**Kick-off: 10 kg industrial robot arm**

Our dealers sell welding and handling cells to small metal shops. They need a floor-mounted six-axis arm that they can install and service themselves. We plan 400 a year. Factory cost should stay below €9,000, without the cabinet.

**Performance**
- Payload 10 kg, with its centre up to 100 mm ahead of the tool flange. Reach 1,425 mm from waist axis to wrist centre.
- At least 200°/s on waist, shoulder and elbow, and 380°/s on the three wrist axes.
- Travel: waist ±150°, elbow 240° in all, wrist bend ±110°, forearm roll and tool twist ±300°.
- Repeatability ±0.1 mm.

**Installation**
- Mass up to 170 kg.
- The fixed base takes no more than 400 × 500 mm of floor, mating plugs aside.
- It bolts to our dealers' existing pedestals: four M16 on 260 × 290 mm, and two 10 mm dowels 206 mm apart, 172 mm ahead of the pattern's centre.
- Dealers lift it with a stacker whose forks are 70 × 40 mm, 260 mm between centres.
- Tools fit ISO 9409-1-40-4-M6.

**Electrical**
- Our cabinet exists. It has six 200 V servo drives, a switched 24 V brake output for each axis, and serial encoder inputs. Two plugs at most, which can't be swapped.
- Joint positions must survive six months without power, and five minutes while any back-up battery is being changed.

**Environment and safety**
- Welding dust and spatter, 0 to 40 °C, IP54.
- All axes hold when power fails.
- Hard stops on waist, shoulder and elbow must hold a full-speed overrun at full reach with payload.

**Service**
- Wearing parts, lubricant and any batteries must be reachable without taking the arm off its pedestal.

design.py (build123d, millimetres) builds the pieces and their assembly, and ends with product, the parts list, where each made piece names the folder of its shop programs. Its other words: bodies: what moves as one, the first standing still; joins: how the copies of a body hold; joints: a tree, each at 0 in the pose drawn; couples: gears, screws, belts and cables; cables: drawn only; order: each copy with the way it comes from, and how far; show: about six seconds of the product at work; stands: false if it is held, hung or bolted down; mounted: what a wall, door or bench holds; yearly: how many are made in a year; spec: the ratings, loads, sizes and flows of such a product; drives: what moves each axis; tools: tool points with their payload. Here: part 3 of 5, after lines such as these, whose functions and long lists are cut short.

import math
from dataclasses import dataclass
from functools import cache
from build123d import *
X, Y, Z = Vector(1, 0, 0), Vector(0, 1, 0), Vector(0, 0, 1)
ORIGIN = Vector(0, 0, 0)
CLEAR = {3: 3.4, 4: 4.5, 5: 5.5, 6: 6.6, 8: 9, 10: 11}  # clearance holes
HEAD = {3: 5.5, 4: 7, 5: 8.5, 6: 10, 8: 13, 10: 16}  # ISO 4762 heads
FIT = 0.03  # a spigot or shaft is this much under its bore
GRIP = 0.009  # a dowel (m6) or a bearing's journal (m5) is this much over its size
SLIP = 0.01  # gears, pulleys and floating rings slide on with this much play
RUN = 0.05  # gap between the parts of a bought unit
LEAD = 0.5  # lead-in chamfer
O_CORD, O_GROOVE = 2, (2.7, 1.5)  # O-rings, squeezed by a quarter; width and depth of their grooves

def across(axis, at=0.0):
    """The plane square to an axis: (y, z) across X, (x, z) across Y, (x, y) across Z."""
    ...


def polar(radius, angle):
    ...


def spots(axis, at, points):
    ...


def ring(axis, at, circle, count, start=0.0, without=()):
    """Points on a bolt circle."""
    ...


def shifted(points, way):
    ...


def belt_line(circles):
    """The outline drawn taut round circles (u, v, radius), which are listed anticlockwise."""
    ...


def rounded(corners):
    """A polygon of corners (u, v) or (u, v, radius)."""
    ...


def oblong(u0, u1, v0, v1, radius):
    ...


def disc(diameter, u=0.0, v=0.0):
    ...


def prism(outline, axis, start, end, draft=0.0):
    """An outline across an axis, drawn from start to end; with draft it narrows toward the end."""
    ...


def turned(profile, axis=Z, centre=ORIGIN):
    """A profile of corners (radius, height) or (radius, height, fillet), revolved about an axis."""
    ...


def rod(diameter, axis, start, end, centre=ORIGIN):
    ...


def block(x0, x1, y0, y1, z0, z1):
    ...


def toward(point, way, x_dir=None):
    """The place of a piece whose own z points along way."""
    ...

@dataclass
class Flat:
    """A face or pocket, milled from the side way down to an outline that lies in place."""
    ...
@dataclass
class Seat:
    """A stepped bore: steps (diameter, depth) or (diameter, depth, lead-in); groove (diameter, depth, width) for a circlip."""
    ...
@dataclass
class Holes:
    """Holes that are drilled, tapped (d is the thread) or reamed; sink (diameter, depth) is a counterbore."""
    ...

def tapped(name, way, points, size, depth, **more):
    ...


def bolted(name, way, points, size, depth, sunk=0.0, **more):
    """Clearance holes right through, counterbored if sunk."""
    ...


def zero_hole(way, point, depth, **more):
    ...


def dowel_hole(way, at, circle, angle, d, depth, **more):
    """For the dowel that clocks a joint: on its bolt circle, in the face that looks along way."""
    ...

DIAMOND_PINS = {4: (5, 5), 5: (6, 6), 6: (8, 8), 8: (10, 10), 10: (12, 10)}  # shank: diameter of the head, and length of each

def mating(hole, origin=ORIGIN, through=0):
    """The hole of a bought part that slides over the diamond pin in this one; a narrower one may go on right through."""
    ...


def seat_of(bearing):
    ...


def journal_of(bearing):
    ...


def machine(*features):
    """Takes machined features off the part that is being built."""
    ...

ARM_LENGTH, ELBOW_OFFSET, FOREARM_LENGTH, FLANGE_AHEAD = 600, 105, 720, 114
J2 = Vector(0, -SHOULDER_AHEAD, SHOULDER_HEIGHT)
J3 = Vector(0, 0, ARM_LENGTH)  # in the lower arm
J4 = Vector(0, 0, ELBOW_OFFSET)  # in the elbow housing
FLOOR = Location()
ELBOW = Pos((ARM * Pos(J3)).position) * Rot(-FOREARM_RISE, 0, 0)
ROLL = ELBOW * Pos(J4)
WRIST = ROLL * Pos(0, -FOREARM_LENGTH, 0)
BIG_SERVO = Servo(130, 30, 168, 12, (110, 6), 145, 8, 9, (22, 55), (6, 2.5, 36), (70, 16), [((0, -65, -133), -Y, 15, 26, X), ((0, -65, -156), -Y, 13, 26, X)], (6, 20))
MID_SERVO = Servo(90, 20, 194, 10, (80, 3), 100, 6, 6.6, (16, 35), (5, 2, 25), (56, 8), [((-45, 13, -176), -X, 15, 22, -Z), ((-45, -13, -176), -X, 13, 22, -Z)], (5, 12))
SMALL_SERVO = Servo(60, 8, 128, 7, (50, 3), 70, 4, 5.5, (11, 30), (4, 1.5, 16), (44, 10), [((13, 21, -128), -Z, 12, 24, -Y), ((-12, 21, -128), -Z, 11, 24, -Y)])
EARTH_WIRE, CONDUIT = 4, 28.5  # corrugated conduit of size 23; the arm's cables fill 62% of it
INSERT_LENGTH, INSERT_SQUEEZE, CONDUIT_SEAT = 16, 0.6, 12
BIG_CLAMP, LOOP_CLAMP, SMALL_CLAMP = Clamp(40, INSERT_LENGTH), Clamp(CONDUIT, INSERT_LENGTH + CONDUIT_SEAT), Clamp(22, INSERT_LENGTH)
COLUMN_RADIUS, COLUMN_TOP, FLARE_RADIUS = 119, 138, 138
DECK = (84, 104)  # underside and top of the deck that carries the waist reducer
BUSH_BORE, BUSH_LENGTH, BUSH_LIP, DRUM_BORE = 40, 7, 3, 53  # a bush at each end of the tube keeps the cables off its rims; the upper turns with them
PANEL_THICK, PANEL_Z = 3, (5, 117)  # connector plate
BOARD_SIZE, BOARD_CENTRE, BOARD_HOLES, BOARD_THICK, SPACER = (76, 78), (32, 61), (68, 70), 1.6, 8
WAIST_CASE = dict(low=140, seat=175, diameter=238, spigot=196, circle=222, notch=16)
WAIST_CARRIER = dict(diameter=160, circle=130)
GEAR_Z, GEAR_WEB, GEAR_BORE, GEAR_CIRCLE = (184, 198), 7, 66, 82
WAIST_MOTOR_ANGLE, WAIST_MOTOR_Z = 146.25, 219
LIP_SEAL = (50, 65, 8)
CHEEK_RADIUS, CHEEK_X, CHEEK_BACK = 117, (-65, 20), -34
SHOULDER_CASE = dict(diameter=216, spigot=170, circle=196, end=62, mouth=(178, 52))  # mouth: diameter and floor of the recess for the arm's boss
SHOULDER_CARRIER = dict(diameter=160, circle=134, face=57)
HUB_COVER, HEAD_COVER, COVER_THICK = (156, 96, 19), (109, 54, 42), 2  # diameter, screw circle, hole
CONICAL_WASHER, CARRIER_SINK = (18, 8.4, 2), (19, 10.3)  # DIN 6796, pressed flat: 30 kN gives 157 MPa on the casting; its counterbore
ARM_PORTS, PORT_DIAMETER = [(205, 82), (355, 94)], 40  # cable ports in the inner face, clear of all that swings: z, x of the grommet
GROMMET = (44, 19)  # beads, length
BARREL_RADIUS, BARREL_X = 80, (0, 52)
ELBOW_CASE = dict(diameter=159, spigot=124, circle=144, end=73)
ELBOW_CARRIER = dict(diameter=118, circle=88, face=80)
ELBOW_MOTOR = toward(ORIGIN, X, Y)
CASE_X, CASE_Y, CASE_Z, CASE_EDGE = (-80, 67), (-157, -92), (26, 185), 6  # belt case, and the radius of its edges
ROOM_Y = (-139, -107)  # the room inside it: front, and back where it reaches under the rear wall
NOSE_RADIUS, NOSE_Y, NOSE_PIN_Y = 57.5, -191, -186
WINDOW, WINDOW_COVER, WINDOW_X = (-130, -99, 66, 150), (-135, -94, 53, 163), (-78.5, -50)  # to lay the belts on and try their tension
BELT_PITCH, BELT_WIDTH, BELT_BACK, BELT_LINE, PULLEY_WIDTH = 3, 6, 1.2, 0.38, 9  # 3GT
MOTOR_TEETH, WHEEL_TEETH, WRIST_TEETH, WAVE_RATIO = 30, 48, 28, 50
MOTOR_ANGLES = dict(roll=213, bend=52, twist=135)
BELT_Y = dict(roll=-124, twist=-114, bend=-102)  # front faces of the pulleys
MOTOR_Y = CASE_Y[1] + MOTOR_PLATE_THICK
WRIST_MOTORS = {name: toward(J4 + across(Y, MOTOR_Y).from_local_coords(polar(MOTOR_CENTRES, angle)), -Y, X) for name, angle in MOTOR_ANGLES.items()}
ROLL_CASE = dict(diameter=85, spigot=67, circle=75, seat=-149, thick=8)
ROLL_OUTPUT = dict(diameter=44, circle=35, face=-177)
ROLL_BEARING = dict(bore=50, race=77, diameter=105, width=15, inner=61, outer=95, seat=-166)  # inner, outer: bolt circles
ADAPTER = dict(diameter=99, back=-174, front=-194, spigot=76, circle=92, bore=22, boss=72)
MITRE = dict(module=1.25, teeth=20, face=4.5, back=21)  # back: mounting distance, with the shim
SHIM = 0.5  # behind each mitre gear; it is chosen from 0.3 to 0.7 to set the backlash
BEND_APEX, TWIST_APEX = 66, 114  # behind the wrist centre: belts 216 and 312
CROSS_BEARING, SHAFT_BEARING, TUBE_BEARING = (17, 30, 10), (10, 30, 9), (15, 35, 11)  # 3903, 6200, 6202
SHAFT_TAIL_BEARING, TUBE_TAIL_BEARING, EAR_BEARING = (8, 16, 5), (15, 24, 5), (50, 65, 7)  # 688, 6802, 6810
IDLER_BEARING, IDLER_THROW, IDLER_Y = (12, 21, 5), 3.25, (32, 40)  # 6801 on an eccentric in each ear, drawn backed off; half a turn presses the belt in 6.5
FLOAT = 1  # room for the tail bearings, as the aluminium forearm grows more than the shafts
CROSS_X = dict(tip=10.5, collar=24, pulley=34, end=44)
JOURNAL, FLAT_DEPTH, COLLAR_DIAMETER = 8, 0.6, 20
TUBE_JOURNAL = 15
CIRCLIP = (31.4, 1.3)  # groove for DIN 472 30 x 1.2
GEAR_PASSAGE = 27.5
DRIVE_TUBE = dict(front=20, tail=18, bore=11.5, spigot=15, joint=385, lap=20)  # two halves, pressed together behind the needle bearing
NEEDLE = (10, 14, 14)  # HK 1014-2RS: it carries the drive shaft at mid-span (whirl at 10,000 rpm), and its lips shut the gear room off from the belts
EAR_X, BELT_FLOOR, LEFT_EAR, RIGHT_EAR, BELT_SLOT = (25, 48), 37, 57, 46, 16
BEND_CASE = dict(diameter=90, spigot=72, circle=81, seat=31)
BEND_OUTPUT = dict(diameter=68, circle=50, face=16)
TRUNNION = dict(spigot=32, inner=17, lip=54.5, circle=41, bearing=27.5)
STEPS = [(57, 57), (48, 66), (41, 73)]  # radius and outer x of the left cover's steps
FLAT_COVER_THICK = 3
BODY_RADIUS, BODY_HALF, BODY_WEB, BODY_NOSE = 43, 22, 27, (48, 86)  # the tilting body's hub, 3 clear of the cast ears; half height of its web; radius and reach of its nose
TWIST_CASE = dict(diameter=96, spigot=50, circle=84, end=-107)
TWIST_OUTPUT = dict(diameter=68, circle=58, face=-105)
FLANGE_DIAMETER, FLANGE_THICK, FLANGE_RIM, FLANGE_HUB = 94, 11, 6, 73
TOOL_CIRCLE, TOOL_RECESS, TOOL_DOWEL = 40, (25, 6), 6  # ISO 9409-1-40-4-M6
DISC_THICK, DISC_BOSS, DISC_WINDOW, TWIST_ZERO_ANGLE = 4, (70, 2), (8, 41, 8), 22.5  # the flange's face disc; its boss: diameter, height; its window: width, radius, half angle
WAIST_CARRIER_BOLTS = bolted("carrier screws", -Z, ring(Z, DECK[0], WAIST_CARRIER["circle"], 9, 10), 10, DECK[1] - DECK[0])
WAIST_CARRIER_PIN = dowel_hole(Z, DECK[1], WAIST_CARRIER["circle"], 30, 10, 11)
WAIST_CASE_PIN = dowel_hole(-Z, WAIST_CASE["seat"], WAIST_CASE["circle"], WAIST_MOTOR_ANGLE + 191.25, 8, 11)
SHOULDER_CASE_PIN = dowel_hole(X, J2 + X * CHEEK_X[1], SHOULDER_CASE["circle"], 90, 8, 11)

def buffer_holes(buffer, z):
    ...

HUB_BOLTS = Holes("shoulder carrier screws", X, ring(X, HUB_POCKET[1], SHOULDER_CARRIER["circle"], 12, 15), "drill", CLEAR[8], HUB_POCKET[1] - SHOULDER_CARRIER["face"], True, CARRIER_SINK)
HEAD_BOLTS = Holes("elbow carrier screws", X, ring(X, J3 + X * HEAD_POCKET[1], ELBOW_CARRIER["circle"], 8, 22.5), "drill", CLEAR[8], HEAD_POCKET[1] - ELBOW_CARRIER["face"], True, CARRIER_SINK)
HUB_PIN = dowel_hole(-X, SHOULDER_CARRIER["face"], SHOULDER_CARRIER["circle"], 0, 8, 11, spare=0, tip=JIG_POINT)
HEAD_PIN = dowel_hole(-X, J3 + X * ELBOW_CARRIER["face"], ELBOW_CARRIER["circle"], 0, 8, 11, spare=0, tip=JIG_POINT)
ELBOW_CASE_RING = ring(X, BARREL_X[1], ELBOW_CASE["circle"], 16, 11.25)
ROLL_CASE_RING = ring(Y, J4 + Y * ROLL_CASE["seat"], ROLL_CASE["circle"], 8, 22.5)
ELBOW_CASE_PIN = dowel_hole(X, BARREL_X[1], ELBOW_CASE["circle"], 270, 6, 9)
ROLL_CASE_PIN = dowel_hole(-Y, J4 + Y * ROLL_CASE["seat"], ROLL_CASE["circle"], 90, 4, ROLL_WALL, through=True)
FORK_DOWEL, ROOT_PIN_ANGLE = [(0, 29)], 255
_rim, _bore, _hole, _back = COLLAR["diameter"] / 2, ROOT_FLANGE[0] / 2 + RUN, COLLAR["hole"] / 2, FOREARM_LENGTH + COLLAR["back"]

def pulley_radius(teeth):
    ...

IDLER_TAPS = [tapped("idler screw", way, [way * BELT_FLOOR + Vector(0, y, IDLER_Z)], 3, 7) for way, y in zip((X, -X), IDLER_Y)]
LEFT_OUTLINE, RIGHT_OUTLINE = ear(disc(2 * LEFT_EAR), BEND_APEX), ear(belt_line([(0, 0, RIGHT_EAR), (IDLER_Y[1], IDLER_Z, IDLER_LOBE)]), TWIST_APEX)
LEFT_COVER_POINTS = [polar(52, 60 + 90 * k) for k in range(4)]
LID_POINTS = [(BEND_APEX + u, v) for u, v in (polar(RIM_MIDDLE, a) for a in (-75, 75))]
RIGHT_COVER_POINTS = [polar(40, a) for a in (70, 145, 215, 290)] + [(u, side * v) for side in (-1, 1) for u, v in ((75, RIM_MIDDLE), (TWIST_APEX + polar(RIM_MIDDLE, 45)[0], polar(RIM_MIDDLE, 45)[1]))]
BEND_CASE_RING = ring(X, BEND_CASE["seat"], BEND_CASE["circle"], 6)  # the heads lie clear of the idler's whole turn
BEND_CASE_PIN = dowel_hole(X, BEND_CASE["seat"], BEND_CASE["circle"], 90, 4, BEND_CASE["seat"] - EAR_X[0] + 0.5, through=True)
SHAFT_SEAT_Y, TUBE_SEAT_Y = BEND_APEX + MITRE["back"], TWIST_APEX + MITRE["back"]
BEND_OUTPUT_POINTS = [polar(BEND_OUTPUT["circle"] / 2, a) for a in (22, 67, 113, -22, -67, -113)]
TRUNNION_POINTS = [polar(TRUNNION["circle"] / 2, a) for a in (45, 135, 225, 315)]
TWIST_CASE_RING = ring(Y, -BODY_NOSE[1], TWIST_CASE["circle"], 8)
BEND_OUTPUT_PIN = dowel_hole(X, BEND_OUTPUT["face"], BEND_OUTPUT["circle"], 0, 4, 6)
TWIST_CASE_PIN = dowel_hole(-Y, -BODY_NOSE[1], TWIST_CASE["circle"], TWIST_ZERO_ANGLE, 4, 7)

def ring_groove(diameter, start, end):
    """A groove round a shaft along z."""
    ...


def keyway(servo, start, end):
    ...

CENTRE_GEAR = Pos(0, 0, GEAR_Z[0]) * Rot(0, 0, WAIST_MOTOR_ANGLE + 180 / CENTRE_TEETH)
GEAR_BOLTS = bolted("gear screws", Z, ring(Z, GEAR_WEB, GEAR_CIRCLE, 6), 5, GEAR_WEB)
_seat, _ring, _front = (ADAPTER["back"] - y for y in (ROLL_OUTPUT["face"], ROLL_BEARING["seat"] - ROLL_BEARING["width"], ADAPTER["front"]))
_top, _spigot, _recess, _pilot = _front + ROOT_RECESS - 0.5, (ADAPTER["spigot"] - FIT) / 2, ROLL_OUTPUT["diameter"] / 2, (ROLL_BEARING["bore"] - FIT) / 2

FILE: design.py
ADAPTER_PROFILE = [(_recess + LEAD, 0), (_pilot - LEAD, 0), (_pilot, LEAD), (_pilot, _ring), (ADAPTER["boss"] / 2, _ring), (ADAPTER["boss"] / 2, _ring + 1), (ADAPTER["diameter"] / 2, _ring + 1),
                   (ADAPTER["diameter"] / 2, _front), (_spigot, _front), (_spigot, _top - LEAD), (_spigot - LEAD, _top),
                   (ADAPTER["bore"] / 2, _top), (ADAPTER["bore"] / 2, _seat), (_recess, _seat), (_recess, LEAD)]
ADAPTER_BOLTS = bolted("output screws", Z, ring(Z, _top, ROLL_OUTPUT["circle"], 8, without=[0]), 5, _top - _seat, sunk=5.5)
ADAPTER_RING_BOLTS = bolted("bearing screws", Z, ring(Z, _top, ROLL_BEARING["inner"], 8, 22.5), 5, _top - _ring, sunk=5.5)
ADAPTER_TAPS = tapped("root screws", Z, ring(Z, _front, ADAPTER["circle"], 12, 90, without=[0]), 4, _front - _ring - 1, through=True)
ADAPTER_PINS = [dowel_hole(Z, _top, ROLL_OUTPUT["circle"], 0, 5, _top - _seat, through=True), dowel_hole(Z, _front, ADAPTER["circle"], ROOT_PIN_ANGLE, 4, 7)]
ADAPTER_ZERO = zero_hole(Y, Vector(0, ADAPTER["diameter"] / 2, ADAPTER["back"] - NOSE_PIN_Y), 6)


def make_forearm_adapter():
    """Joins the forearm to the roll bearing's inner ring and to the reducer's output."""
    with BuildPart() as adapter:
        add(turned(ADAPTER_PROFILE))
        machine(ADAPTER_BOLTS, ADAPTER_RING_BOLTS, ADAPTER_TAPS, *ADAPTER_PINS, ADAPTER_ZERO)
    return adapter.part


def shaft_profile(steps, bore=0.0, edge=0.3):
    """The half section of a shaft of steps (diameter, from, to), with lead-ins at its ends and where its diameter changes by a hair."""
    profile = [(bore / 2, steps[0][1])]
    for k, (d, a, b) in enumerate(steps):
        before, after = (steps[j][0] if 0 <= j < len(steps) else 0 for j in (k - 1, k + 1))
        profile += [(d / 2 - edge, a), (d / 2, a + edge)] if not before else [(d / 2, a + edge * (abs(d - before) < 0.1))]
        profile += [(d / 2, b - edge), (d / 2 - edge, b)] if not after else [(d / 2, b)]
    return profile + [(bore / 2, steps[-1][2])]


def shaft_flat(diameter, start, end, depth=FLAT_DEPTH):
    """What is milled off the +x side of a shaft along z."""
    return block(diameter / 2 - depth, diameter, -diameter, diameter, start, end)


CROSS_STEPS = [(JOURNAL - SLIP, CROSS_X["tip"], MITRE["back"]), (COLLAR_DIAMETER, MITRE["back"], CROSS_X["collar"]),
               (journal_of(CROSS_BEARING), CROSS_X["collar"], CROSS_X["pulley"] - 0.2), (JOURNAL - SLIP, CROSS_X["pulley"] - 0.2, CROSS_X["end"])]
CROSS_FLATS = [(JOURNAL, CROSS_X["tip"] - 1, MITRE["back"] - 1), (JOURNAL, CROSS_X["pulley"] + 1, CROSS_X["end"] + 1)]
END_TAP = tapped("pulley screw", Z, [Z * CROSS_X["end"]], 4, 9)


def make_cross_shaft():
    """A mitre gear on one end, a pulley on the other; z counts from the gears' apex."""
    with BuildPart() as shaft:
        add(turned(shaft_profile(CROSS_STEPS)))
        add([shaft_flat(*flat) for flat in CROSS_FLATS], mode=Mode.SUBTRACT)
        machine(END_TAP)
    return shaft.part


WHEEL_Y = {name: FOREARM_LENGTH + y for name, y in BELT_Y.items()}  # from the wrist centre
PLATE_Y = FOREARM_LENGTH + CASE_Y[1]
SHAFT_CLIP_Y, TUBE_CLIP_Y = SHAFT_SEAT_Y + SHAFT_BEARING[2], WHEEL_Y["twist"] + PULLEY_WIDTH
TUBE_TAIL_Y = WHEEL_Y["twist"] - 1 - TUBE_TAIL_BEARING[2]
SHAFT_STEPS = [(JOURNAL - SLIP, BEND_APEX + CROSS_X["tip"], SHAFT_SEAT_Y), (SHAFT_BEARING[0], SHAFT_SEAT_Y, PLATE_Y - 2), (SHAFT_TAIL_BEARING[0] - SLIP, PLATE_Y - 2, PLATE_Y + SHAFT_TAIL_BEARING[2])]
SHAFT_FLATS = [(JOURNAL, SHAFT_STEPS[0][1] - 1, SHAFT_SEAT_Y - 1), (SHAFT_BEARING[0], WHEEL_Y["bend"] - 0.5, PLATE_Y - 1)]
SHAFT_GROOVE, TUBE_GROOVE = (9.6, SHAFT_CLIP_Y, 1.1), (14.3, TUBE_CLIP_Y, 1.1)  # for DIN 471 10 x 1 and 15 x 1
LAP_Y = DRIVE_TUBE["joint"] - DRIVE_TUBE["lap"]
TUBE_STEPS = [(TUBE_JOURNAL - SLIP, TWIST_APEX + CROSS_X["tip"], TUBE_SEAT_Y), (journal_of(TUBE_BEARING), TUBE_SEAT_Y, TUBE_SEAT_Y + TUBE_BEARING[2]),
              (DRIVE_TUBE["front"], TUBE_SEAT_Y + TUBE_BEARING[2], DRIVE_TUBE["joint"])]
TUBE_SOCKET = [(DRIVE_TUBE["spigot"] / 2 + LEAD, DRIVE_TUBE["joint"]), (DRIVE_TUBE["spigot"] / 2, DRIVE_TUBE["joint"] - LEAD), (DRIVE_TUBE["spigot"] / 2, LAP_Y),
               (seat_of(NEEDLE) / 2, LAP_Y), (seat_of(NEEDLE) / 2, LAP_Y - NEEDLE[2]), (DRIVE_TUBE["bore"] / 2, LAP_Y - NEEDLE[2])]
TAIL_STEPS = [(DRIVE_TUBE["spigot"] + 3 * SLIP, LAP_Y + 0.5, DRIVE_TUBE["joint"]), (DRIVE_TUBE["tail"], DRIVE_TUBE["joint"], TUBE_TAIL_Y),
              (journal_of(TUBE_TAIL_BEARING), TUBE_TAIL_Y, WHEEL_Y["twist"] - 1), (TUBE_JOURNAL - SLIP, WHEEL_Y["twist"] - 1, WHEEL_Y["bend"] - 0.5)]
TUBE_FLATS, TAIL_FLATS = [(TUBE_JOURNAL, TUBE_STEPS[0][1] - 1, TUBE_SEAT_Y - 1)], [(TUBE_JOURNAL, WHEEL_Y["twist"] - 1, WHEEL_Y["bend"])]


def long_shaft(steps, flats, groove, bore=0.0):
    with BuildPart() as shaft:
        add(turned(shaft_profile(steps, bore)))
        add(ring_groove(groove[0], groove[1], groove[1] + groove[2]), mode=Mode.SUBTRACT)
        add([shaft_flat(*flat) for flat in flats], mode=Mode.SUBTRACT)
    return shaft.part


def make_drive_shaft():
    """Takes the bend motor's drive through the forearm; z counts from the wrist centre."""
    return long_shaft(SHAFT_STEPS, SHAFT_FLATS, SHAFT_GROOVE)


def make_drive_tube():
    """Takes the twist motor's drive through the forearm, round the drive shaft; its rear end holds the needle bearing and the tail."""
    with BuildPart() as tube:
        add(turned(shaft_profile(TUBE_STEPS, DRIVE_TUBE["bore"])[:-1] + TUBE_SOCKET))
        add([shaft_flat(*flat) for flat in TUBE_FLATS], mode=Mode.SUBTRACT)
    return tube.part


def make_tube_tail():
    """The rear half of the drive tube, with the pulley's seat."""
    return long_shaft(TAIL_STEPS, TAIL_FLATS, TUBE_GROOVE, DRIVE_TUBE["bore"])


_spigot, _lip, _seat, _journal = (TRUNNION["spigot"] - FIT) / 2, TRUNNION["bearing"] + EAR_BEARING[2], seat_of(CROSS_BEARING) / 2, journal_of(EAR_BEARING) / 2
TRUNNION_PROFILE = [(GEAR_PASSAGE / 2, TRUNNION["inner"]), (_spigot - LEAD, TRUNNION["inner"]), (_spigot, TRUNNION["inner"] + LEAD), (_spigot, BODY_HALF),
                    (_journal - LEAD, BODY_HALF), (_journal, BODY_HALF + LEAD), (_journal, _lip), (TRUNNION["lip"] / 2, _lip),
                    (TRUNNION["lip"] / 2, BELT_FLOOR), (_seat + LEAD, BELT_FLOOR), (_seat, BELT_FLOOR - LEAD), (_seat, CROSS_X["collar"]), (GEAR_PASSAGE / 2, CROSS_X["collar"])]
TRUNNION_BOLTS = bolted("trunnion screws", Z, spots(Z, BELT_FLOOR, TRUNNION_POINTS), 3, BELT_FLOOR - BODY_HALF, sunk=3.2)


def make_trunnion():
    """Carries the tilting body in the right ear, and the twist axle inside; z counts from the wrist centre."""
    with BuildPart() as trunnion:
        add(turned(TRUNNION_PROFILE))
        add(rod(CIRCLIP[0], Z, CROSS_X["pulley"], CROSS_X["pulley"] + CIRCLIP[1]), mode=Mode.SUBTRACT)
        machine(TRUNNION_BOLTS)
    return trunnion.part


IDLER_FOOT = (IDLER_BEARING[0] + 2, 3)
IDLER_HEIGHT = IDLER_FOOT[1] + IDLER_BEARING[2]
ECCENTRIC_STEPS = [(IDLER_FOOT[0], 0, IDLER_FOOT[1]), (journal_of(IDLER_BEARING), IDLER_FOOT[1], IDLER_HEIGHT)]
ECCENTRIC_HOLES = [bolted("screw", Z, [Vector(-IDLER_THROW, 0, IDLER_HEIGHT)], 3, IDLER_HEIGHT), Holes("setting pin", Z, [Vector(3, 0, IDLER_HEIGHT)], "drill", 2.5, IDLER_HEIGHT, through=True)]


def make_eccentric():
    """Turned about its screw with a pin, it presses its bearing on a wrist belt; the screw then clamps it."""
    with BuildPart() as eccentric:
        add(turned(shaft_profile(ECCENTRIC_STEPS)))
        machine(*ECCENTRIC_HOLES)
    return eccentric.part


STEP_HEIGHTS = [x - EAR_X[1] for _, x in STEPS]
STEP_EDGE, STEP_WALL, STEP_SPIGOT = 1.5, 4, (BEND_CASE["diameter"] / 2 + 0.85, 1.5)  # the spigot's radius and its length in the ear
STEPPED_OUTSIDE = [corner for (radius, _), low, high in zip(STEPS, [COVER_THICK + LEAD, *STEP_HEIGHTS], STEP_HEIGHTS) for corner in ((radius, low), (radius, high - STEP_EDGE), (radius - STEP_EDGE, high))]
STEPPED_SEAT = [(STEP_SPIGOT[0] - LEAD, -STEP_SPIGOT[1]), (STEP_SPIGOT[0], LEAD - STEP_SPIGOT[1]), (STEP_SPIGOT[0], COVER_THICK), (STEPS[0][0] - LEAD, COVER_THICK)]
STEPPED_HOLLOW = [(radius - STEP_WALL, z) for (radius, _), low, high in zip(STEPS[1:], (STEP_WALL - STEP_SPIGOT[1], STEP_HEIGHTS[1]), STEP_HEIGHTS[1:])
                  for z in (low - STEP_WALL, high - STEP_WALL)]
STEPPED_BOLTS = bolted("cover screws", Z, spots(Z, STEP_HEIGHTS[0], LEFT_COVER_POINTS), 3, STEP_HEIGHTS[0] - COVER_THICK, sunk=3.2)


def make_stepped_cover():
    """Over the bend reducer, on the left ear; it lies on the pulley lid, and z counts from the ear's face."""
    with BuildPart() as cover:
        add(turned([*STEPPED_SEAT, *STEPPED_OUTSIDE, (0, STEP_HEIGHTS[-1]), (0, STEPPED_HOLLOW[-1][1]), *STEPPED_HOLLOW[::-1]]))
        machine(STEPPED_BOLTS)
    return cover.part


LID_HOLE = BEND_CASE["diameter"] + 2  # as the ear's recess: the stepped cover's spigot centres the lid
LID_OUTLINE, LID_SCREWS = (LEFT_OUTLINE - disc(LID_HOLE)).face(), LEFT_COVER_POINTS + LID_POINTS


def ear_cover(outline, screws, thick):
    with BuildPart() as cover:
        with BuildSketch():
            add(outline)
            with Locations(*screws):
                Circle(CLEAR[3] / 2, mode=Mode.SUBTRACT)
        extrude(amount=thick)
    return cover.part


def make_pulley_lid():
    """Over the bend belt's pulley in the bridge; it runs on under the stepped cover's rim, so that each lies on an unbroken gasket."""
    return ear_cover(LID_OUTLINE, LID_SCREWS, COVER_THICK)


def make_flat_cover():
    """Over the twist belt, on the right ear."""
    return ear_cover(RIGHT_OUTLINE, RIGHT_COVER_POINTS, FLAT_COVER_THICK)


FLANGE, FLANGE_ANGLES = WRIST * toward(Y * (FLANGE_THICK - FLANGE_AHEAD), -Y), (15, 225)  # of the first output screw and of the dowel
_rim, _hub, _recess, _seat, _step = FLANGE_DIAMETER / 2, FLANGE_HUB / 2, TWIST_OUTPUT["diameter"] / 2, FLANGE_THICK - FLANGE_AHEAD - TWIST_OUTPUT["face"], FLANGE_THICK - FLANGE_RIM
FLANGE_PROFILE = [(0, _seat), (_recess, _seat), (_recess, LEAD), (_recess + LEAD, 0), (_hub - LEAD, 0), (_hub, LEAD), (_hub, _step), (_rim - LEAD, _step), (_rim, _step + LEAD),
                  (_rim, FLANGE_THICK - LEAD), (_rim - LEAD, FLANGE_THICK),
                  (TOOL_RECESS[0] / 2 + LEAD, FLANGE_THICK), (TOOL_RECESS[0] / 2, FLANGE_THICK - LEAD), (TOOL_RECESS[0] / 2, FLANGE_THICK - TOOL_RECESS[1]), (0, FLANGE_THICK - TOOL_RECESS[1])]
FLANGE_BOLTS = bolted("output screws", Z, ring(Z, FLANGE_THICK, TWIST_OUTPUT["circle"], 6, FLANGE_ANGLES[0]), 4, FLANGE_THICK - _seat, sunk=4.5)
FLANGE_PIN = dowel_hole(Z, FLANGE_THICK, TWIST_OUTPUT["circle"], FLANGE_ANGLES[1], 4, FLANGE_THICK - _seat, through=True)
FLANGE_ZERO = zero_hole(Z, Vector(*polar(TWIST_CASE["circle"] / 2, TWIST_ZERO_ANGLE), FLANGE_THICK), FLANGE_RIM, through=True)  # the pin goes on into the dowel hole of the reducer's case
FLANGE_HOLES = [FLANGE_BOLTS, FLANGE_PIN, FLANGE_ZERO, tapped("tool screws", Z, ring(Z, FLANGE_THICK, TOOL_CIRCLE, 4), 6, FLANGE_THICK - _seat, through=True),
                Holes("tool dowel", Z, ring(Z, FLANGE_THICK, TOOL_CIRCLE, 1, 45), "ream", TOOL_DOWEL, FLANGE_THICK - _seat, through=True)]


def make_tool_flange():
    """Holes and recess are those of ISO 9409-1-40-4-M6; the face is wider than that standard's, so a tool centres on the recess."""
    with BuildPart() as flange:
        add(turned(FLANGE_PROFILE))
        machine(*FLANGE_HOLES)
    return flange.part


FLANGE_DISC, DISC_FACE = FLANGE * Pos(0, 0, FLANGE_THICK), DISC_BOSS[1] + DISC_THICK
_pilot, _boss = TOOL_RECESS[0] / 2 - 0.1, DISC_BOSS[0] / 2
DISC_PROFILE = [(0, -DISC_THICK), (_pilot - LEAD, -DISC_THICK), (_pilot, LEAD - DISC_THICK), (_pilot, 0), (_boss, 0), (_boss, DISC_BOSS[1]),
                (_rim - LEAD, DISC_BOSS[1]), (_rim, DISC_BOSS[1] + LEAD), (_rim, DISC_FACE - LEAD), (_rim - LEAD, DISC_FACE), (0, DISC_FACE)]
DISC_BOLT, DISC_SINK = bolted("screw", Z, ring(Z, DISC_FACE, TOOL_CIRCLE, 1, 180), 6, DISC_FACE), 13.44  # countersink for ISO 10642
DISC_SLOT = Flat("window", Z, across(Z, DISC_BOSS[1] - 0.5) * belt_line([(*polar(DISC_WINDOW[1], TWIST_ZERO_ANGLE + side * DISC_WINDOW[2]), DISC_WINDOW[0] / 2) for side in (-1, 1)]))


def make_flange_disc():
    """The flange's plain face. It guards the seat and threads until a tool takes its place; the zero pin goes in through its window."""
    with BuildPart() as face:
        add(turned(DISC_PROFILE))
        with Locations(*DISC_BOLT.points):
            CounterSinkHole(DISC_BOLT.d / 2, DISC_SINK / 2, counter_sink_angle=90)
        machine(DISC_SLOT)
    return face.part


# ---------------------------------------------------------------- bought motors and reducers

def stack(steps, axis, play=0.0):
    """Cylinders (diameter, from, to) along an axis, as one solid."""
    first, *rest = [rod(d + 2 * play, axis, min(a, b) - play, max(a, b) + play) for d, a, b in steps]
    return first.fuse(*rest).clean() if rest else first


def o_groove(bore, way, face):
    """The groove for an O-ring in a face that looks along way."""
    a, b = (bore + O_CORD - O_GROOVE[0]) / 2, (bore + O_CORD + O_GROOVE[0]) / 2
    return turned([(a, 0), (b, 0), (b, -O_GROOVE[1]), (a, -O_GROOVE[1])], way, face)


def rotor_steps(servo):
    """Shaft, magnets, brake disc and encoder disc."""
    d, length = servo.shaft[0] - SLIP, servo.length
    return [(d, 8 - length, servo.shaft[1]), (servo.frame * 0.45, -0.6 * length, -20), (servo.frame * 0.55, -0.76 * length, -0.73 * length), (servo.frame * 0.35, 10 - length, 12 - length)]

def make_servo(servo, sealed=True):
    half, cut = servo.frame / 2, servo.frame / 2 - servo.corner
    octagon = rounded([(u * x, v * y, 2) for u, v, order in ((1, -1, 1), (1, 1, -1), (-1, 1, 1), (-1, -1, -1)) for x, y in [(cut, half), (half, cut)][::order]])
    with BuildPart() as motor:
        extrude(across(Z, -servo.flange) * octagon, servo.length - servo.flange, dir=-Z)
        add([rod(2 * servo.hole, Z, -servo.length, 0, p) for p in servo.bolts(FLOOR)], mode=Mode.SUBTRACT)
        extrude(oblong(-half, half, -half, half, servo.screw + 1), servo.flange, dir=-Z)
        add(turned([(0, 0), (servo.pilot[0] / 2 - FIT / 2, 0), (servo.pilot[0] / 2 - FIT / 2, servo.pilot[1] - LEAD), (servo.pilot[0] / 2 - LEAD, servo.pilot[1]), (0, servo.pilot[1])]))
        add(turned([(0, -servo.length), (servo.cap[0] / 2, -servo.length), (servo.cap[0] / 2 - 1, -servo.length - servo.cap[1], 3), (0, -servo.length - servo.cap[1])]))
        for foot, out, d, height, way in servo.plugs:
            add(rod(d, out, -1, height, foot))
            add(rod(d - 2, way, 0, 1.3 * d, Vector(foot) + out * (height - d / 2)))
        machine(Holes("flange screws", Z, servo.bolts(FLOOR), "drill", servo.hole, servo.flange, through=True))
        add(stack(rotor_steps(servo), Z, RUN), mode=Mode.SUBTRACT)
        if sealed:
            add(o_groove(servo.pilot[0] + 3, Z, ORIGIN), mode=Mode.SUBTRACT)
    return motor.part


def make_rotor(servo):
    width, height, length = servo.key
    with BuildPart() as rotor:
        add(stack(rotor_steps(servo), Z))
        chamfer(rotor.edges().sort_by(Axis.Z)[-1], LEAD)
        add(block(0, servo.shaft[0] / 2 + height, (SLIP - width) / 2, (width - SLIP) / 2, servo.shaft[1] - 2 - length, servo.shaft[1] - 2))
        if servo.end:
            machine(servo.end_tap)
    return rotor.part


@dataclass
class Reducer:
    """Case, output and input as steps (diameter, from, to) along the axis, in the coordinates of the link."""
    axis: Vector
    case: list
    output: list
    input: list
    case_bolts: Holes
    output_taps: Holes
    pins: tuple  # dowel holes in case and output
    bore: float = 0
    case_ring: tuple = None  # O-rings: bore, way and place of the face
    output_ring: tuple = None


WAIST_REDUCER = Reducer(
    Z, [(190, 112, WAIST_CASE["low"]), (WAIST_CASE["diameter"], WAIST_CASE["low"], WAIST_CASE["seat"]), (WAIST_CASE["spigot"] - FIT, WAIST_CASE["seat"], 180)],
    [(WAIST_CARRIER["diameter"] - FIT, DECK[1], 122), (174, 122, 168), (150, 168, 180)], [(62, 112, 172), (72, 120, 128), (94, 172, GEAR_Z[0]), (GEAR_BORE - FIT, GEAR_Z[0], 190)],
    Holes("case screws", -Z, ring(Z, WAIST_CASE["low"], WAIST_CASE["circle"], 16, WAIST_MOTOR_ANGLE), "drill", CLEAR[8], 35, through=True, sink=(14, WAIST_CASE["notch"])),
    tapped("carrier screws", -Z, shifted(WAIST_CARRIER_BOLTS.points, Z * (DECK[1] - DECK[0])), 10, 18), (mating(WAIST_CASE_PIN), mating(WAIST_CARRIER_PIN)),
    54, (202, Z, Z * WAIST_CASE["seat"]), (76, -Z, Z * DECK[1]))
SLEEVE_TAPS = tapped("gear screws", Z, [(CENTRE_GEAR * Pos(p - Z * GEAR_WEB)).position for p in GEAR_BOLTS.points], 5, 10, through=True)
SHOULDER_REDUCER = Reducer(
    X, [(SHOULDER_CASE["spigot"] - FIT, -6, CHEEK_X[1]), (SHOULDER_CASE["diameter"], CHEEK_X[1], SHOULDER_CASE["end"])],
    [(130, -6, 4), (152, 4, 24), (174, 24, 42), (SHOULDER_CARRIER["diameter"] - FIT, 42, SHOULDER_CARRIER["face"])], [(36, -52, 0), (28, 0, 42)],
    bolted("case screws", X, ring(X, SHOULDER_CASE["end"], SHOULDER_CASE["circle"], 16, 11.25), 8, SHOULDER_CASE["end"] - CHEEK_X[1], sunk=9),
    tapped("carrier screws", X, shifted(HUB_BOLTS.points, X * -HUB_BOLTS.depth), 8, 19), (mating(SHOULDER_CASE_PIN, J2), mating(HUB_PIN)),
    20, (176, -X, X * CHEEK_X[1]), (114, X, X * SHOULDER_CARRIER["face"]))
ELBOW_REDUCER = Reducer(
    X, [(ELBOW_CASE["spigot"] - FIT, 22, BARREL_X[1]), (ELBOW_CASE["diameter"], BARREL_X[1], ELBOW_CASE["end"])],
    [(94, 22, 30), (112, 30, 55), (124, 55, 66), (ELBOW_CARRIER["diameter"] - FIT, 66, ELBOW_CARRIER["face"])], [(28, 9, 46), (20, 46, 70)],
    bolted("case screws", X, shifted(ELBOW_CASE_RING, X * (ELBOW_CASE["end"] - BARREL_X[1])), 6, ELBOW_CASE["end"] - BARREL_X[1], sunk=6.5),
    tapped("carrier screws", X, shifted(HEAD_BOLTS.points, X * -HEAD_BOLTS.depth - J3), 8, 18), (mating(ELBOW_CASE_PIN), mating(HEAD_PIN, J3)),
    14, (127, -X, X * BARREL_X[1]), (68, X, X * ELBOW_CARRIER["face"]))
ROLL_SLEEVE, ROLL_END = 30, BELT_Y["roll"] + PULLEY_WIDTH
ROLL_FRONT = ROLL_CASE["seat"] - ROLL_CASE["thick"]
ROLL_OUTPUT_PIN = dowel_hole(Y, ROLL_OUTPUT["face"], ROLL_OUTPUT["circle"], 0, 5, 7)
ROLL_REDUCER = Reducer(
    Y, [(ROLL_CASE["spigot"] - FIT, ROLL_CASE["seat"], ROOM_Y[0]), (ROLL_CASE["diameter"], ROLL_FRONT, ROLL_CASE["seat"]), (65, -165, ROLL_FRONT)],
    [(ROLL_OUTPUT["diameter"] - FIT, ROLL_OUTPUT["face"], -162), (61, -162, -149)], [(ROLL_SLEEVE - SLIP, -158, ROLL_END), (54, -148, -142), (36, -142, BELT_Y["roll"] - 8)],
    bolted("case screws", -Y, shifted(ROLL_CASE_RING, Y * -ROLL_CASE["thick"] - J4), 4, ROLL_CASE["thick"]),
    tapped("output screws", -Y, ring(Y, ROLL_OUTPUT["face"], ROLL_OUTPUT["circle"], 8, without=[0]), 5, 12),
    (mating(ROLL_CASE_PIN, J4, ROLL_CASE["thick"]), mating(ROLL_OUTPUT_PIN)), 20)
BEND_REDUCER = Reducer(
    X, [(BEND_CASE["spigot"] - FIT, 21.5, BEND_CASE["seat"]), (BEND_CASE["diameter"], BEND_CASE["seat"], BELT_FLOOR)],
    [(BEND_OUTPUT["diameter"] - FIT, BEND_OUTPUT["face"], 21), (64, 21, 24), (68, 24, 28.5)], [(12, 22, CROSS_X["pulley"]), (28, 29, 31.5), (JOURNAL - SLIP, CROSS_X["pulley"], CROSS_X["end"])],
    bolted("case screws", X, shifted(BEND_CASE_RING, X * 6), 4, 6), tapped("output screws", -X, spots(X, BEND_OUTPUT["face"], BEND_OUTPUT_POINTS), 4, 8.5),
    (mating(BEND_CASE_PIN, through=6), mating(BEND_OUTPUT_PIN)))
TWIST_RIM = -TWIST_CASE["end"] - BODY_NOSE[1]
TWIST_OUTPUT_PIN = dowel_hole(Y, TWIST_OUTPUT["face"], TWIST_OUTPUT["circle"], FLANGE_ANGLES[1], 4, 6)
TWIST_REDUCER = Reducer(
    Y, [(TWIST_CASE["diameter"], TWIST_CASE["end"], -BODY_NOSE[1]), (TWIST_CASE["spigot"] - FIT, -BODY_NOSE[1], -69), (26, -69, -24)],
    [(TWIST_OUTPUT["diameter"] - FIT, TWIST_OUTPUT["face"], -96), (73, -96, -91)], [(11, -93, -MITRE["back"]), (34, -83, -75), (JOURNAL - SLIP, -MITRE["back"], -CROSS_X["tip"])],
    bolted("case screws", -Y, shifted(TWIST_CASE_RING, Y * -TWIST_RIM), 4, TWIST_RIM, sunk=9.5),
    tapped("output screws", -Y, ring(Y, TWIST_OUTPUT["face"], TWIST_OUTPUT["circle"], 6, FLANGE_ANGLES[0]), 4, 9),
    (mating(TWIST_CASE_PIN, through=TWIST_RIM), mating(TWIST_OUTPUT_PIN)))
BEND_END_TAP = tapped("pulley screw", X, [X * CROSS_X["end"]], 4, 9)


def make_reducer_case(unit):
    with BuildPart() as case:
        add(stack(unit.case, unit.axis))
        add(stack(unit.output, unit.axis, RUN), mode=Mode.SUBTRACT)
        add(stack(unit.input, unit.axis, RUN), mode=Mode.SUBTRACT)
        machine(unit.case_bolts, unit.pins[0])
        if unit.case_ring:
            add(o_groove(*unit.case_ring), mode=Mode.SUBTRACT)
        if unit is WAIST_REDUCER:  # the screw pockets open outward
            with Locations(Rot(0, 0, WAIST_MOTOR_ANGLE)), PolarLocations(0, 16):
                add(block(WAIST_CASE["circle"] / 2, COLUMN_RADIUS + 1, -5, 5, WAIST_CASE["low"], WAIST_CASE["low"] + WAIST_CASE["notch"]), mode=Mode.SUBTRACT)
        if unit is SHOULDER_REDUCER:
            add(rod(SHOULDER_CASE["mouth"][0], X, SHOULDER_CASE["mouth"][1], SHOULDER_CASE["end"]), mode=Mode.SUBTRACT)
        if unit is BEND_REDUCER:  # room for the pulley's hub, and the idler's thread
            add(rod(24, X, CROSS_X["pulley"] - 1, BELT_FLOOR), mode=Mode.SUBTRACT)
            machine(IDLER_TAPS[0])
        if unit is TWIST_REDUCER:  # its rim stands round the flange's hub
            add(rod(FLANGE_HUB + 1, Y, TWIST_CASE["end"], FLANGE_THICK + 1 - FLANGE_AHEAD), mode=Mode.SUBTRACT)
    return case.part


def make_reducer_output(unit):
    with BuildPart() as output:
        add(stack(unit.output, unit.axis))
        add(stack(unit.input, unit.axis, RUN), mode=Mode.SUBTRACT)
        machine(unit.output_taps, unit.pins[1])
        if unit.bore:
            add(rod(unit.bore, unit.axis, -300, 300), mode=Mode.SUBTRACT)
        if unit.output_ring:
            add(o_groove(*unit.output_ring), mode=Mode.SUBTRACT)
    return output.part


def make_reducer_input(unit):
    with BuildPart() as shaft:
        add(stack(unit.input, unit.axis))
        if unit is WAIST_REDUCER:
            add(rod(unit.bore, Z, 0, 300), mode=Mode.SUBTRACT)
            machine(SLEEVE_TAPS)
        elif unit is ROLL_REDUCER:
            add([rod(unit.bore, Y, -300, 0), toward(ORIGIN, Y, Z) * shaft_flat(ROLL_SLEEVE, BELT_Y["roll"] - 7, 0)], mode=Mode.SUBTRACT)
            add(rod(TUBE_TAIL_BEARING[1] + SLIP, Y, ROLL_END - TUBE_TAIL_BEARING[2] - FLOAT, 0), mode=Mode.SUBTRACT)
        elif unit is BEND_REDUCER:
            add(toward(ORIGIN, X) * shaft_flat(*CROSS_FLATS[1]), mode=Mode.SUBTRACT)
            machine(BEND_END_TAP)
        elif unit is TWIST_REDUCER:
            add(toward(ORIGIN, -Y) * shaft_flat(*CROSS_FLATS[0]), mode=Mode.SUBTRACT)
        else:  # the input gear is keyed and screwed to its motor's shaft before both go in
            servo, face = (BIG_SERVO, CHEEK_X[0]) if unit is SHOULDER_REDUCER else (MID_SERVO, BARREL_X[0])
            mouth, tip = unit.input[0][1], unit.input[-1][2]
            chamfer(shaft.edges().sort_by(Axis.X)[-1], 1)
            machine(Seat("bore", -X, X * mouth, [(servo.shaft[0], face + servo.shaft[1] - mouth, LEAD)]), bolted("draw screw", X, [X * tip], servo.end[0], tip - mouth))
            add(toward(X * face, X) * keyway(servo, 0, servo.shaft[1]), mode=Mode.SUBTRACT)
    return shaft.part


# ---------------------------------------------------------------- bought gears, pulleys, belts and bearings

MITRE_SET_Z = MITRE["back"] - 3.5


def mitre_hub(bore):
    return 16 if bore == JOURNAL else 21


@cache
def make_mitre(bore):
    """A mitre gear with a D bore and a set screw; its apex is the origin, and a gap between teeth lies on +x."""
    module, root = MITRE["module"], 1.25 * MITRE["module"]
    cone = module * MITRE["teeth"] / math.sqrt(2)
    toe = cone - MITRE["face"]
    at = lambda along, height: ((along + height) / math.sqrt(2), (along - height) / math.sqrt(2))
    inner, heel, hub = at(toe, -root * toe / cone - 0.3), at(cone, -root - 0.6), mitre_hub(bore) / 2

    def gap(along):
        half = lambda h: math.pi * module / 4 + 0.06 + h * math.tan(math.radians(20)) + 0.16 * h * h / module
        heights, k = (1.3 * module, 0, -root), along / cone
        return Wire.make_polygon([(at(along, h * k)[0], side * half(h) * k, at(along, h * k)[1]) for side in (-1, 1) for h in heights[::-side]])

    with BuildPart() as gear:
        add(turned([(bore / 2, inner[1]), inner, at(toe, module * toe / cone), at(cone, module), heel, (hub, heel[1]), (hub, MITRE["back"] - SHIM), (bore / 2, MITRE["back"] - SHIM)]))
        with PolarLocations(0, MITRE["teeth"]):
            add(Solid.make_loft([gap(toe - 0.5), gap(cone + 0.5)], True), mode=Mode.SUBTRACT)
        add(rod(bore + 0.2, Z, inner[1], MITRE["back"] - 1.2) & shaft_flat(bore + 2 * SLIP, 0, MITRE["back"]))
        add(rod(3, X, 0, hub + 1, Z * MITRE_SET_Z), mode=Mode.SUBTRACT)
    return gear.part


def toothed(teeth, start, flanged=True):
    """The rim of a 3GT pulley."""
    radius = pulley_radius(teeth)
    with BuildPart() as rim:
        with BuildSketch(Plane.XY.offset(start)):
            Circle(radius)
            with PolarLocations(radius - 0.3, teeth):
                Circle(0.95, mode=Mode.SUBTRACT)
        extrude(amount=PULLEY_WIDTH)
        if flanged:
            add([rod(2 * radius + 4, Z, z, z + 1) for z in (start, start + PULLEY_WIDTH - 1)])
    return rim.part


def d_bore(diameter, start, flat, end):
    return rod(diameter, Z, start, end) - shaft_flat(diameter + 2 * SLIP, flat, end + 1)


MOTOR_HUB, WRIST_HUB, ROLL_HUB = 22, 4, (40, 8)
WHEEL_RIM, WHEEL_SET_Z = pulley_radius(WHEEL_TEETH), PULLEY_WIDTH / 2  # a set screw in the rim takes the play out of each D bore


@cache
def make_motor_pulley(hub):
    with BuildPart() as pulley:
        add(rod(MOTOR_HUB, Z, 0, hub))
        add(toothed(MOTOR_TEETH, hub, flanged=False))
        rim, top = pulley_radius(MOTOR_TEETH), hub + PULLEY_WIDTH
        add([turned([(rim - 1.4, z), (rim + 0.1, z), (rim + 0.1, z + 1.5 * way)]) for z, way in ((hub, 1), (top, -1))], mode=Mode.SUBTRACT)  # leads the belt on
        add(rod(SMALL_SERVO.shaft[0], Z, 0, hub + PULLEY_WIDTH).fuse(keyway(SMALL_SERVO, 0, hub + PULLEY_WIDTH), rod(3, X, 0, MOTOR_HUB, Z * 5)), mode=Mode.SUBTRACT)
    return pulley.part


def make_roll_wheel():
    with BuildPart() as wheel:
        add(toothed(WHEEL_TEETH, 0))
        add(rod(ROLL_HUB[0], Z, -ROLL_HUB[1], 0))
        add(rod(ROLL_SLEEVE, Z, -ROLL_HUB[1], PULLEY_WIDTH).fuse(rod(4, X, 0, ROLL_HUB[0], Z * -ROLL_HUB[1] / 2)), mode=Mode.SUBTRACT)
    return wheel.part


def make_twist_wheel():
    with BuildPart() as wheel:
        add(toothed(WHEEL_TEETH, 0))
        add(rod(17.5, Z, -1, 0))
        add(d_bore(TUBE_JOURNAL, -1, -1, PULLEY_WIDTH), mode=Mode.SUBTRACT)
        add(rod(3, X, 0, WHEEL_RIM + 1, Z * WHEEL_SET_Z), mode=Mode.SUBTRACT)
    return wheel.part


def make_bend_wheel():
    """The step in its bore lies on the shaft's shoulder."""
    with BuildPart() as wheel:
        add(toothed(WHEEL_TEETH, 0))
        add(d_bore(SHAFT_BEARING[0], 0, 0, PULLEY_WIDTH - 1), mode=Mode.SUBTRACT)
        Hole(SHAFT_TAIL_BEARING[0] / 2 + FIT)
        add(rod(4, X, 0, WHEEL_RIM + 1, Z * WHEEL_SET_Z), mode=Mode.SUBTRACT)
    return wheel.part


@cache
def make_wrist_pulley():
    """Its hub clamps the bearing's inner ring; a countersunk screw in the shaft's end holds it."""
    top, floor = WRIST_HUB + PULLEY_WIDTH, CROSS_X["end"] - CROSS_X["pulley"] + 0.2
    with BuildPart() as pulley:
        add(rod(COLLAR_DIAMETER, Z, 0, WRIST_HUB))
        add(toothed(WRIST_TEETH, WRIST_HUB))
        add(d_bore(JOURNAL, 0, 2, floor), mode=Mode.SUBTRACT)
        add(turned([(0, floor), (2.25, floor), (2.25, top - 2.23), (4.48, top), (0, top)]), mode=Mode.SUBTRACT)
    return pulley.part


def make_belt(first, second, centres):
    """Round two pulleys of these teeth; its own teeth are drawn on the free runs only."""
    a, b = pulley_radius(first), pulley_radius(second)
    line = lambda more: belt_line([(0, 0, a + more), (centres, 0, b + more)])
    with BuildPart() as belt:
        with BuildSketch():
            add(line(BELT_BACK))
            add(line(0), mode=Mode.SUBTRACT)
            for run in line(0).edges().filter_by(GeomType.LINE):
                with Locations(*[run @ (s / run.length) for s in range(9, int(run.length) - 8, BELT_PITCH)]):
                    Circle(0.9)
        extrude(amount=BELT_WIDTH)
    return belt.part


def race(size):
    return size[0] + 0.32 * (size[1] - size[0])


@cache
def make_inner_ring(size):
    with BuildPart() as inner:
        add(rod(race(size), Z, 0, size[2]))
        Hole(size[0] / 2)
    return inner.part


@cache
def make_outer_ring(size):
    with BuildPart() as outer:
        add(rod(size[1], Z, 0, size[2]))
        chamfer(outer.edges().filter_by(GeomType.CIRCLE), 0.3)
        Hole(race(size) / 2 + RUN)
    return outer.part


ROLL_RING_TAPS = tapped("adapter screws", Z, ring(Z, ROLL_BEARING["width"], ROLL_BEARING["inner"], 8, 22.5), 5, ROLL_BEARING["width"], through=True)
ROLL_RING_BOLTS = bolted("housing screws", Z, ring(Z, ROLL_BEARING["width"], ROLL_BEARING["outer"], 12, 15), 4, ROLL_BEARING["width"], sunk=4.4)


def make_roll_ring(bore, outside, holes):
    with BuildPart() as bearing_ring:
        add(rod(outside, Z, 0, ROLL_BEARING["width"]))
        Hole(bore / 2)
        chamfer(bearing_ring.edges().filter_by(GeomType.CIRCLE), 0.6)
        machine(holes)
    return bearing_ring.part


@cache
def make_circlip(outside, inside, thick):
    with BuildPart() as clip:
        with BuildSketch():
            Circle(outside / 2)
            Circle(inside / 2, mode=Mode.SUBTRACT)
            Rectangle(outside, inside / 5, align=(Align.MIN, Align.CENTER), mode=Mode.SUBTRACT)
        extrude(amount=thick)
    return clip.part


# ---------------------------------------------------------------- other bought parts

def make_o_ring(bore):
    with BuildPart() as seal:
        Torus((bore + O_CORD) / 2, O_CORD / 2)
    return seal.part


def make_lip_seal():
    lip, outside, width = LIP_SEAL[0] / 2 - 0.2, LIP_SEAL[1] / 2 + 0.1, LIP_SEAL[2]
    with BuildPart() as seal:
        add(turned([(outside, 0), (outside, width), (lip + 2, width), (lip, 2), (lip + 1, 1), (lip + 2.5, 1), (lip + 3.5, width - 2), (outside - 2, width - 2), (outside - 2, 0)]))
    return seal.part


def make_buffer(buffer):
    """Polyurethane on a steel plate, on which its screws bear; both are drawn as one."""
    (x0, x1), (near, far), thick = buffer["x"], buffer["radii"], buffer["thick"]
    with BuildPart() as pad:
        Box(x1 - x0, far - near, thick, align=(Align.CENTER, Align.CENTER, Align.MIN))
        fillet(pad.edges().filter_by(Axis.Z), 2)
        machine(bolted("screws", Z, buffer_holes(buffer, thick), buffer["screw"], thick, sunk=thick - buffer["plate"]))
    return pad.part


def make_socket(size):
    """A flanged round socket with a keyed shell; its contacts are crimped, and sealed in its back."""
    half, pitch, mouth = size["flange"] / 2, size["pitch"] / 2, size["shell"] / 2 - 2.5
    with BuildPart() as socket:
        extrude(oblong(-half, half, -half, half, 4), 3, dir=Z)
        add(stack([(size["bore"] - 0.4, -size["back"], 0), (size["shell"], 0, 24)], Z))
        add(rod(2 * mouth, Z, 8, 24), mode=Mode.SUBTRACT)
        add(Rot(0, 0, size["key"]) * block(mouth - 1.5, mouth + 0.5, -1.5, 1.5, 8, 22))
        add([rod(d, Z, 8, 18, p) for d, circle, count in size["pins"] for p in ring(Z, 0, circle, count)])
        machine(bolted("flange screws", Z, spots(Z, 3, [(a * pitch, b * pitch) for a in (-1, 1) for b in (-1, 1)]), 3, 3))
    return socket.part


def make_spacer():
    with BuildPart() as spacer:
        with BuildSketch():
            RegularPolygon(2.75, 6, major_radius=False)
        extrude(amount=SPACER)
        add(rod(3, Z, -PANEL_THICK, 0))
        add(rod(3, Z, 2, SPACER), mode=Mode.SUBTRACT)
    return spacer.part


CAP_TAPS = tapped("screws", Y, BIG_CLAMP.screws(0), 5, BIG_CLAMP.height, through=True)


def make_clamp_half(clamp, holes=None):
    half = clamp.screws(0)[1].X + 6
    with BuildPart() as shell:
        with BuildSketch(Plane.XY.offset(-clamp.length / 2)):
            add(rounded([(-half, 0), (-half, -clamp.height, 2), (half, -clamp.height, 2), (half, 0)]))
            Circle(clamp.bore / 2, mode=Mode.SUBTRACT)
        extrude(amount=clamp.length)
        machine(holes or bolted("screws", Y, clamp.screws(0), 5, clamp.height))
    return shell.part


def make_insert(clamp, slots):
    """A hole for each cable, 0.5 under its size when free and drawn as filled; the slits through which the cables go in are left out."""
    with BuildPart() as insert:
        Cylinder((clamp.bore + INSERT_SQUEEZE) / 2, INSERT_LENGTH)
        add([rod(d, Z, -INSERT_LENGTH, INSERT_LENGTH, (u, v)) for u, v, d in slots], mode=Mode.SUBTRACT)
    return insert.part


def make_grommet(slots):
    """It grips each cable like an insert, and its collar takes the conduit's end."""
    (bead, length), waist = GROMMET, PORT_DIAMETER / 2 + 0.6
    with BuildPart() as grommet:
        add(turned([(0, 0), (CONDUIT / 2, 0), (CONDUIT / 2, -CONDUIT_SEAT), (waist, -CONDUIT_SEAT), (bead / 2, 0), (bead / 2, 2), (waist, 3), (waist, length - 3), (bead / 2, length - 2),
                    (waist - 1, length), (0, length)]))
        add([rod(d, Z, -1, length, (u, v)) for u, v, d in slots], mode=Mode.SUBTRACT)
    return grommet.part


def make_bush(hole):
    """It is pushed in along its z, up to its lip; the lip's inner edge is rounded for the cables."""
    bore, outside = BUSH_BORE / 2, hole / 2 + 0.02
    with BuildPart() as bush:
        add(turned([(bore, -BUSH_LIP, 2.5), (outside + 3, -BUSH_LIP), (outside + 3, 0), (outside, 0), (outside, BUSH_LENGTH - LEAD), (outside - LEAD, BUSH_LENGTH), (bore, BUSH_LENGTH, 1)]))
    return bush.part


LUG_THICK, LUG_BARREL = 1, Vector(0, 9, 12)


def make_earth_lug():
    with BuildPart() as lug:
        extrude(belt_line([(0, 0, 5), (0, LUG_BARREL.Y, 3)]), LUG_THICK, dir=Z)
        add(rod(5.5, Z, 0, LUG_BARREL.Z, Y * LUG_BARREL.Y))
        Hole(2.65)
    return lug.part


def make_nut():
    """ISO 4032 M5."""
    with BuildPart() as nut:
        with BuildSketch():
            RegularPolygon(4, 6, major_radius=False)
            Circle(2.5, mode=Mode.SUBTRACT)
        extrude(amount=4.7)
    return nut.part


def make_grease_plug(plug):
    return make_screw("ISO4026", plug[0], plug[2])


def make_sleeve(outside, bore, length):
    with BuildPart() as sleeve:
        add(rod(outside, Z, 0, length))
        if bore:
            Hole(bore / 2)
    return sleeve.part


def make_diamond_pin(shank):
    """Its head stands on z = 0 and is ground to two narrow lands on y: they clock a joint within 0.04, and give 0.13 either way toward the spigot that centres it."""
    head, length = DIAMOND_PINS[shank]
    land, thin = head / 16, 0.4 * head
    with BuildPart() as pin:
        add(turned(shaft_profile([(shank + GRIP, -length, 0), (head - FIT, 0, length)])))
        for side in (1, -1):
            add(prism(rounded([(side * x, y) for x, y in ((land, -head / 2), (head, -head / 2), (head, head / 2), (land, head / 2), (thin, 0))]), Z, 0, length), mode=Mode.SUBTRACT)
    return pin.part


@cache
def make_screw(standard, size, length):
    """ISO 4762 cap, ISO 7380 button, ISO 10642 countersunk or ISO 4026 set screw."""
    r, tip = size / 2, min(0.12 * size, 0.6)
    shank = [(0, -length), (r - tip, -length), (r, tip - length)]
    key = {3: 2.5, 4: 3, 5: 4, 6: 5, 8: 6, 10: 8}[size]
    head, top, key = {
        "ISO4762": ([(r, 0), (HEAD[size] / 2, 0), (HEAD[size] / 2, 0.9 * size), (0.45 * HEAD[size], size)], size, key),
        "ISO7380": ([(r, 0), (1.9 * r, 0), (1.9 * r, 0.08 * size), (1.5 * r, 0.36 * size), (0.8 * r, 0.55 * size)], 0.55 * size, 0.62 * size),
        "ISO10642": ([(r, -1.24 * r), (2.24 * r, 0)], 0, 0.62 * size),
        "ISO4026": ([(r, 0)], 0, r)}[standard]
    with BuildPart() as screw:
        add(turned(shank + head + [(0, top)]))
        with BuildSketch(Plane.XY.offset(top)):
            RegularPolygon(key / 2, 6, major_radius=False)
        extrude(amount=-0.45 * size, mode=Mode.SUBTRACT)
    return screw.part


WASHERS = {4: (9, 4.3, 0.8), 8: CONICAL_WASHER}


@cache
def make_washer_screw(size, length):
    """A cap screw with its washer rolled captive; the origin is under the washer."""
    outside, _, thick = WASHERS[size]
    with BuildPart() as screw:
        add(Pos(0, 0, thick) * make_screw("ISO4762", size, length))
        add(rod(outside, Z, 0, thick))
    return screw.part


# ---------------------------------------------------------------- places

def on(link, places):
    return [link * p for p in places]


def seats(way, points):
    return [toward(p, way) for p in points]


def up(place, z):
    return place * Pos(0, 0, z)


def o_ring_place(link, bore, way, face):
    return link * toward(face - way * (O_GROOVE[1] - O_CORD / 2), way)


HALF_TOOTH = Rot(0, 0, 180 / MITRE["teeth"])
CROSSES = [WRIST * toward(Y * BEND_APEX, X) * HALF_TOOTH, WRIST * toward(Y * TWIST_APEX, -X) * HALF_TOOTH, WRIST * toward(ORIGIN, -X) * HALF_TOOTH]  # bend, twist, twist axle
LONG_SHAFTS = WRIST * toward(ORIGIN, Y, Z)  # flats and set screws face the top window
MITRES = [*CROSSES, up(LONG_SHAFTS, BEND_APEX), WRIST * toward(ORIGIN, -Y)]
TUBE_MITRE = up(LONG_SHAFTS, TWIST_APEX)
WRIST_PULLEYS = [up(p, CROSS_X["pulley"]) for p in (*CROSSES, WRIST * toward(ORIGIN, X))]
SMALL_MOTORS = on(ELBOW, WRIST_MOTORS.values())  # roll, bend, twist
ELBOW_SERVO, SHORT_HUB, LONG_HUB = ELBOW * ELBOW_MOTOR, 10, 20
MOTOR_PULLEYS = [up(SMALL_MOTORS[0], MOTOR_Y - BELT_Y["roll"] - PULLEY_WIDTH - LONG_HUB),
                 up(SMALL_MOTORS[1], MOTOR_Y - BELT_Y["bend"] + SHORT_HUB) * Rot(180, 0, 0),
                 up(SMALL_MOTORS[2], MOTOR_Y - BELT_Y["twist"] - PULLEY_WIDTH - SHORT_HUB)]
BELT_SIDE = (PULLEY_WIDTH - BELT_WIDTH) / 2
MOTOR_BELTS = [ROLL * across(Y, BELT_Y[name] + PULLEY_WIDTH - BELT_SIDE).location * Rot(0, 0, angle) for name, angle in MOTOR_ANGLES.items()]
EAR_BELT_X = CROSS_X["pulley"] + WRIST_HUB + BELT_SIDE
RIGHT_COVER = WRIST * across(X, -EAR_X[1] - FLAT_COVER_THICK).location
LEFT_COVER = WRIST * across(X, EAR_X[1]).location
TRUNNION_PLACE = WRIST * toward(ORIGIN, -X)
BELT_COVER = ELBOW * across(X, WINDOW_X[0] - FLAT_COVER_THICK).location
IDLERS = [WRIST * toward(taps.points[0] + Z * IDLER_THROW, taps.way, Z) for taps in IDLER_TAPS]  # bend, twist
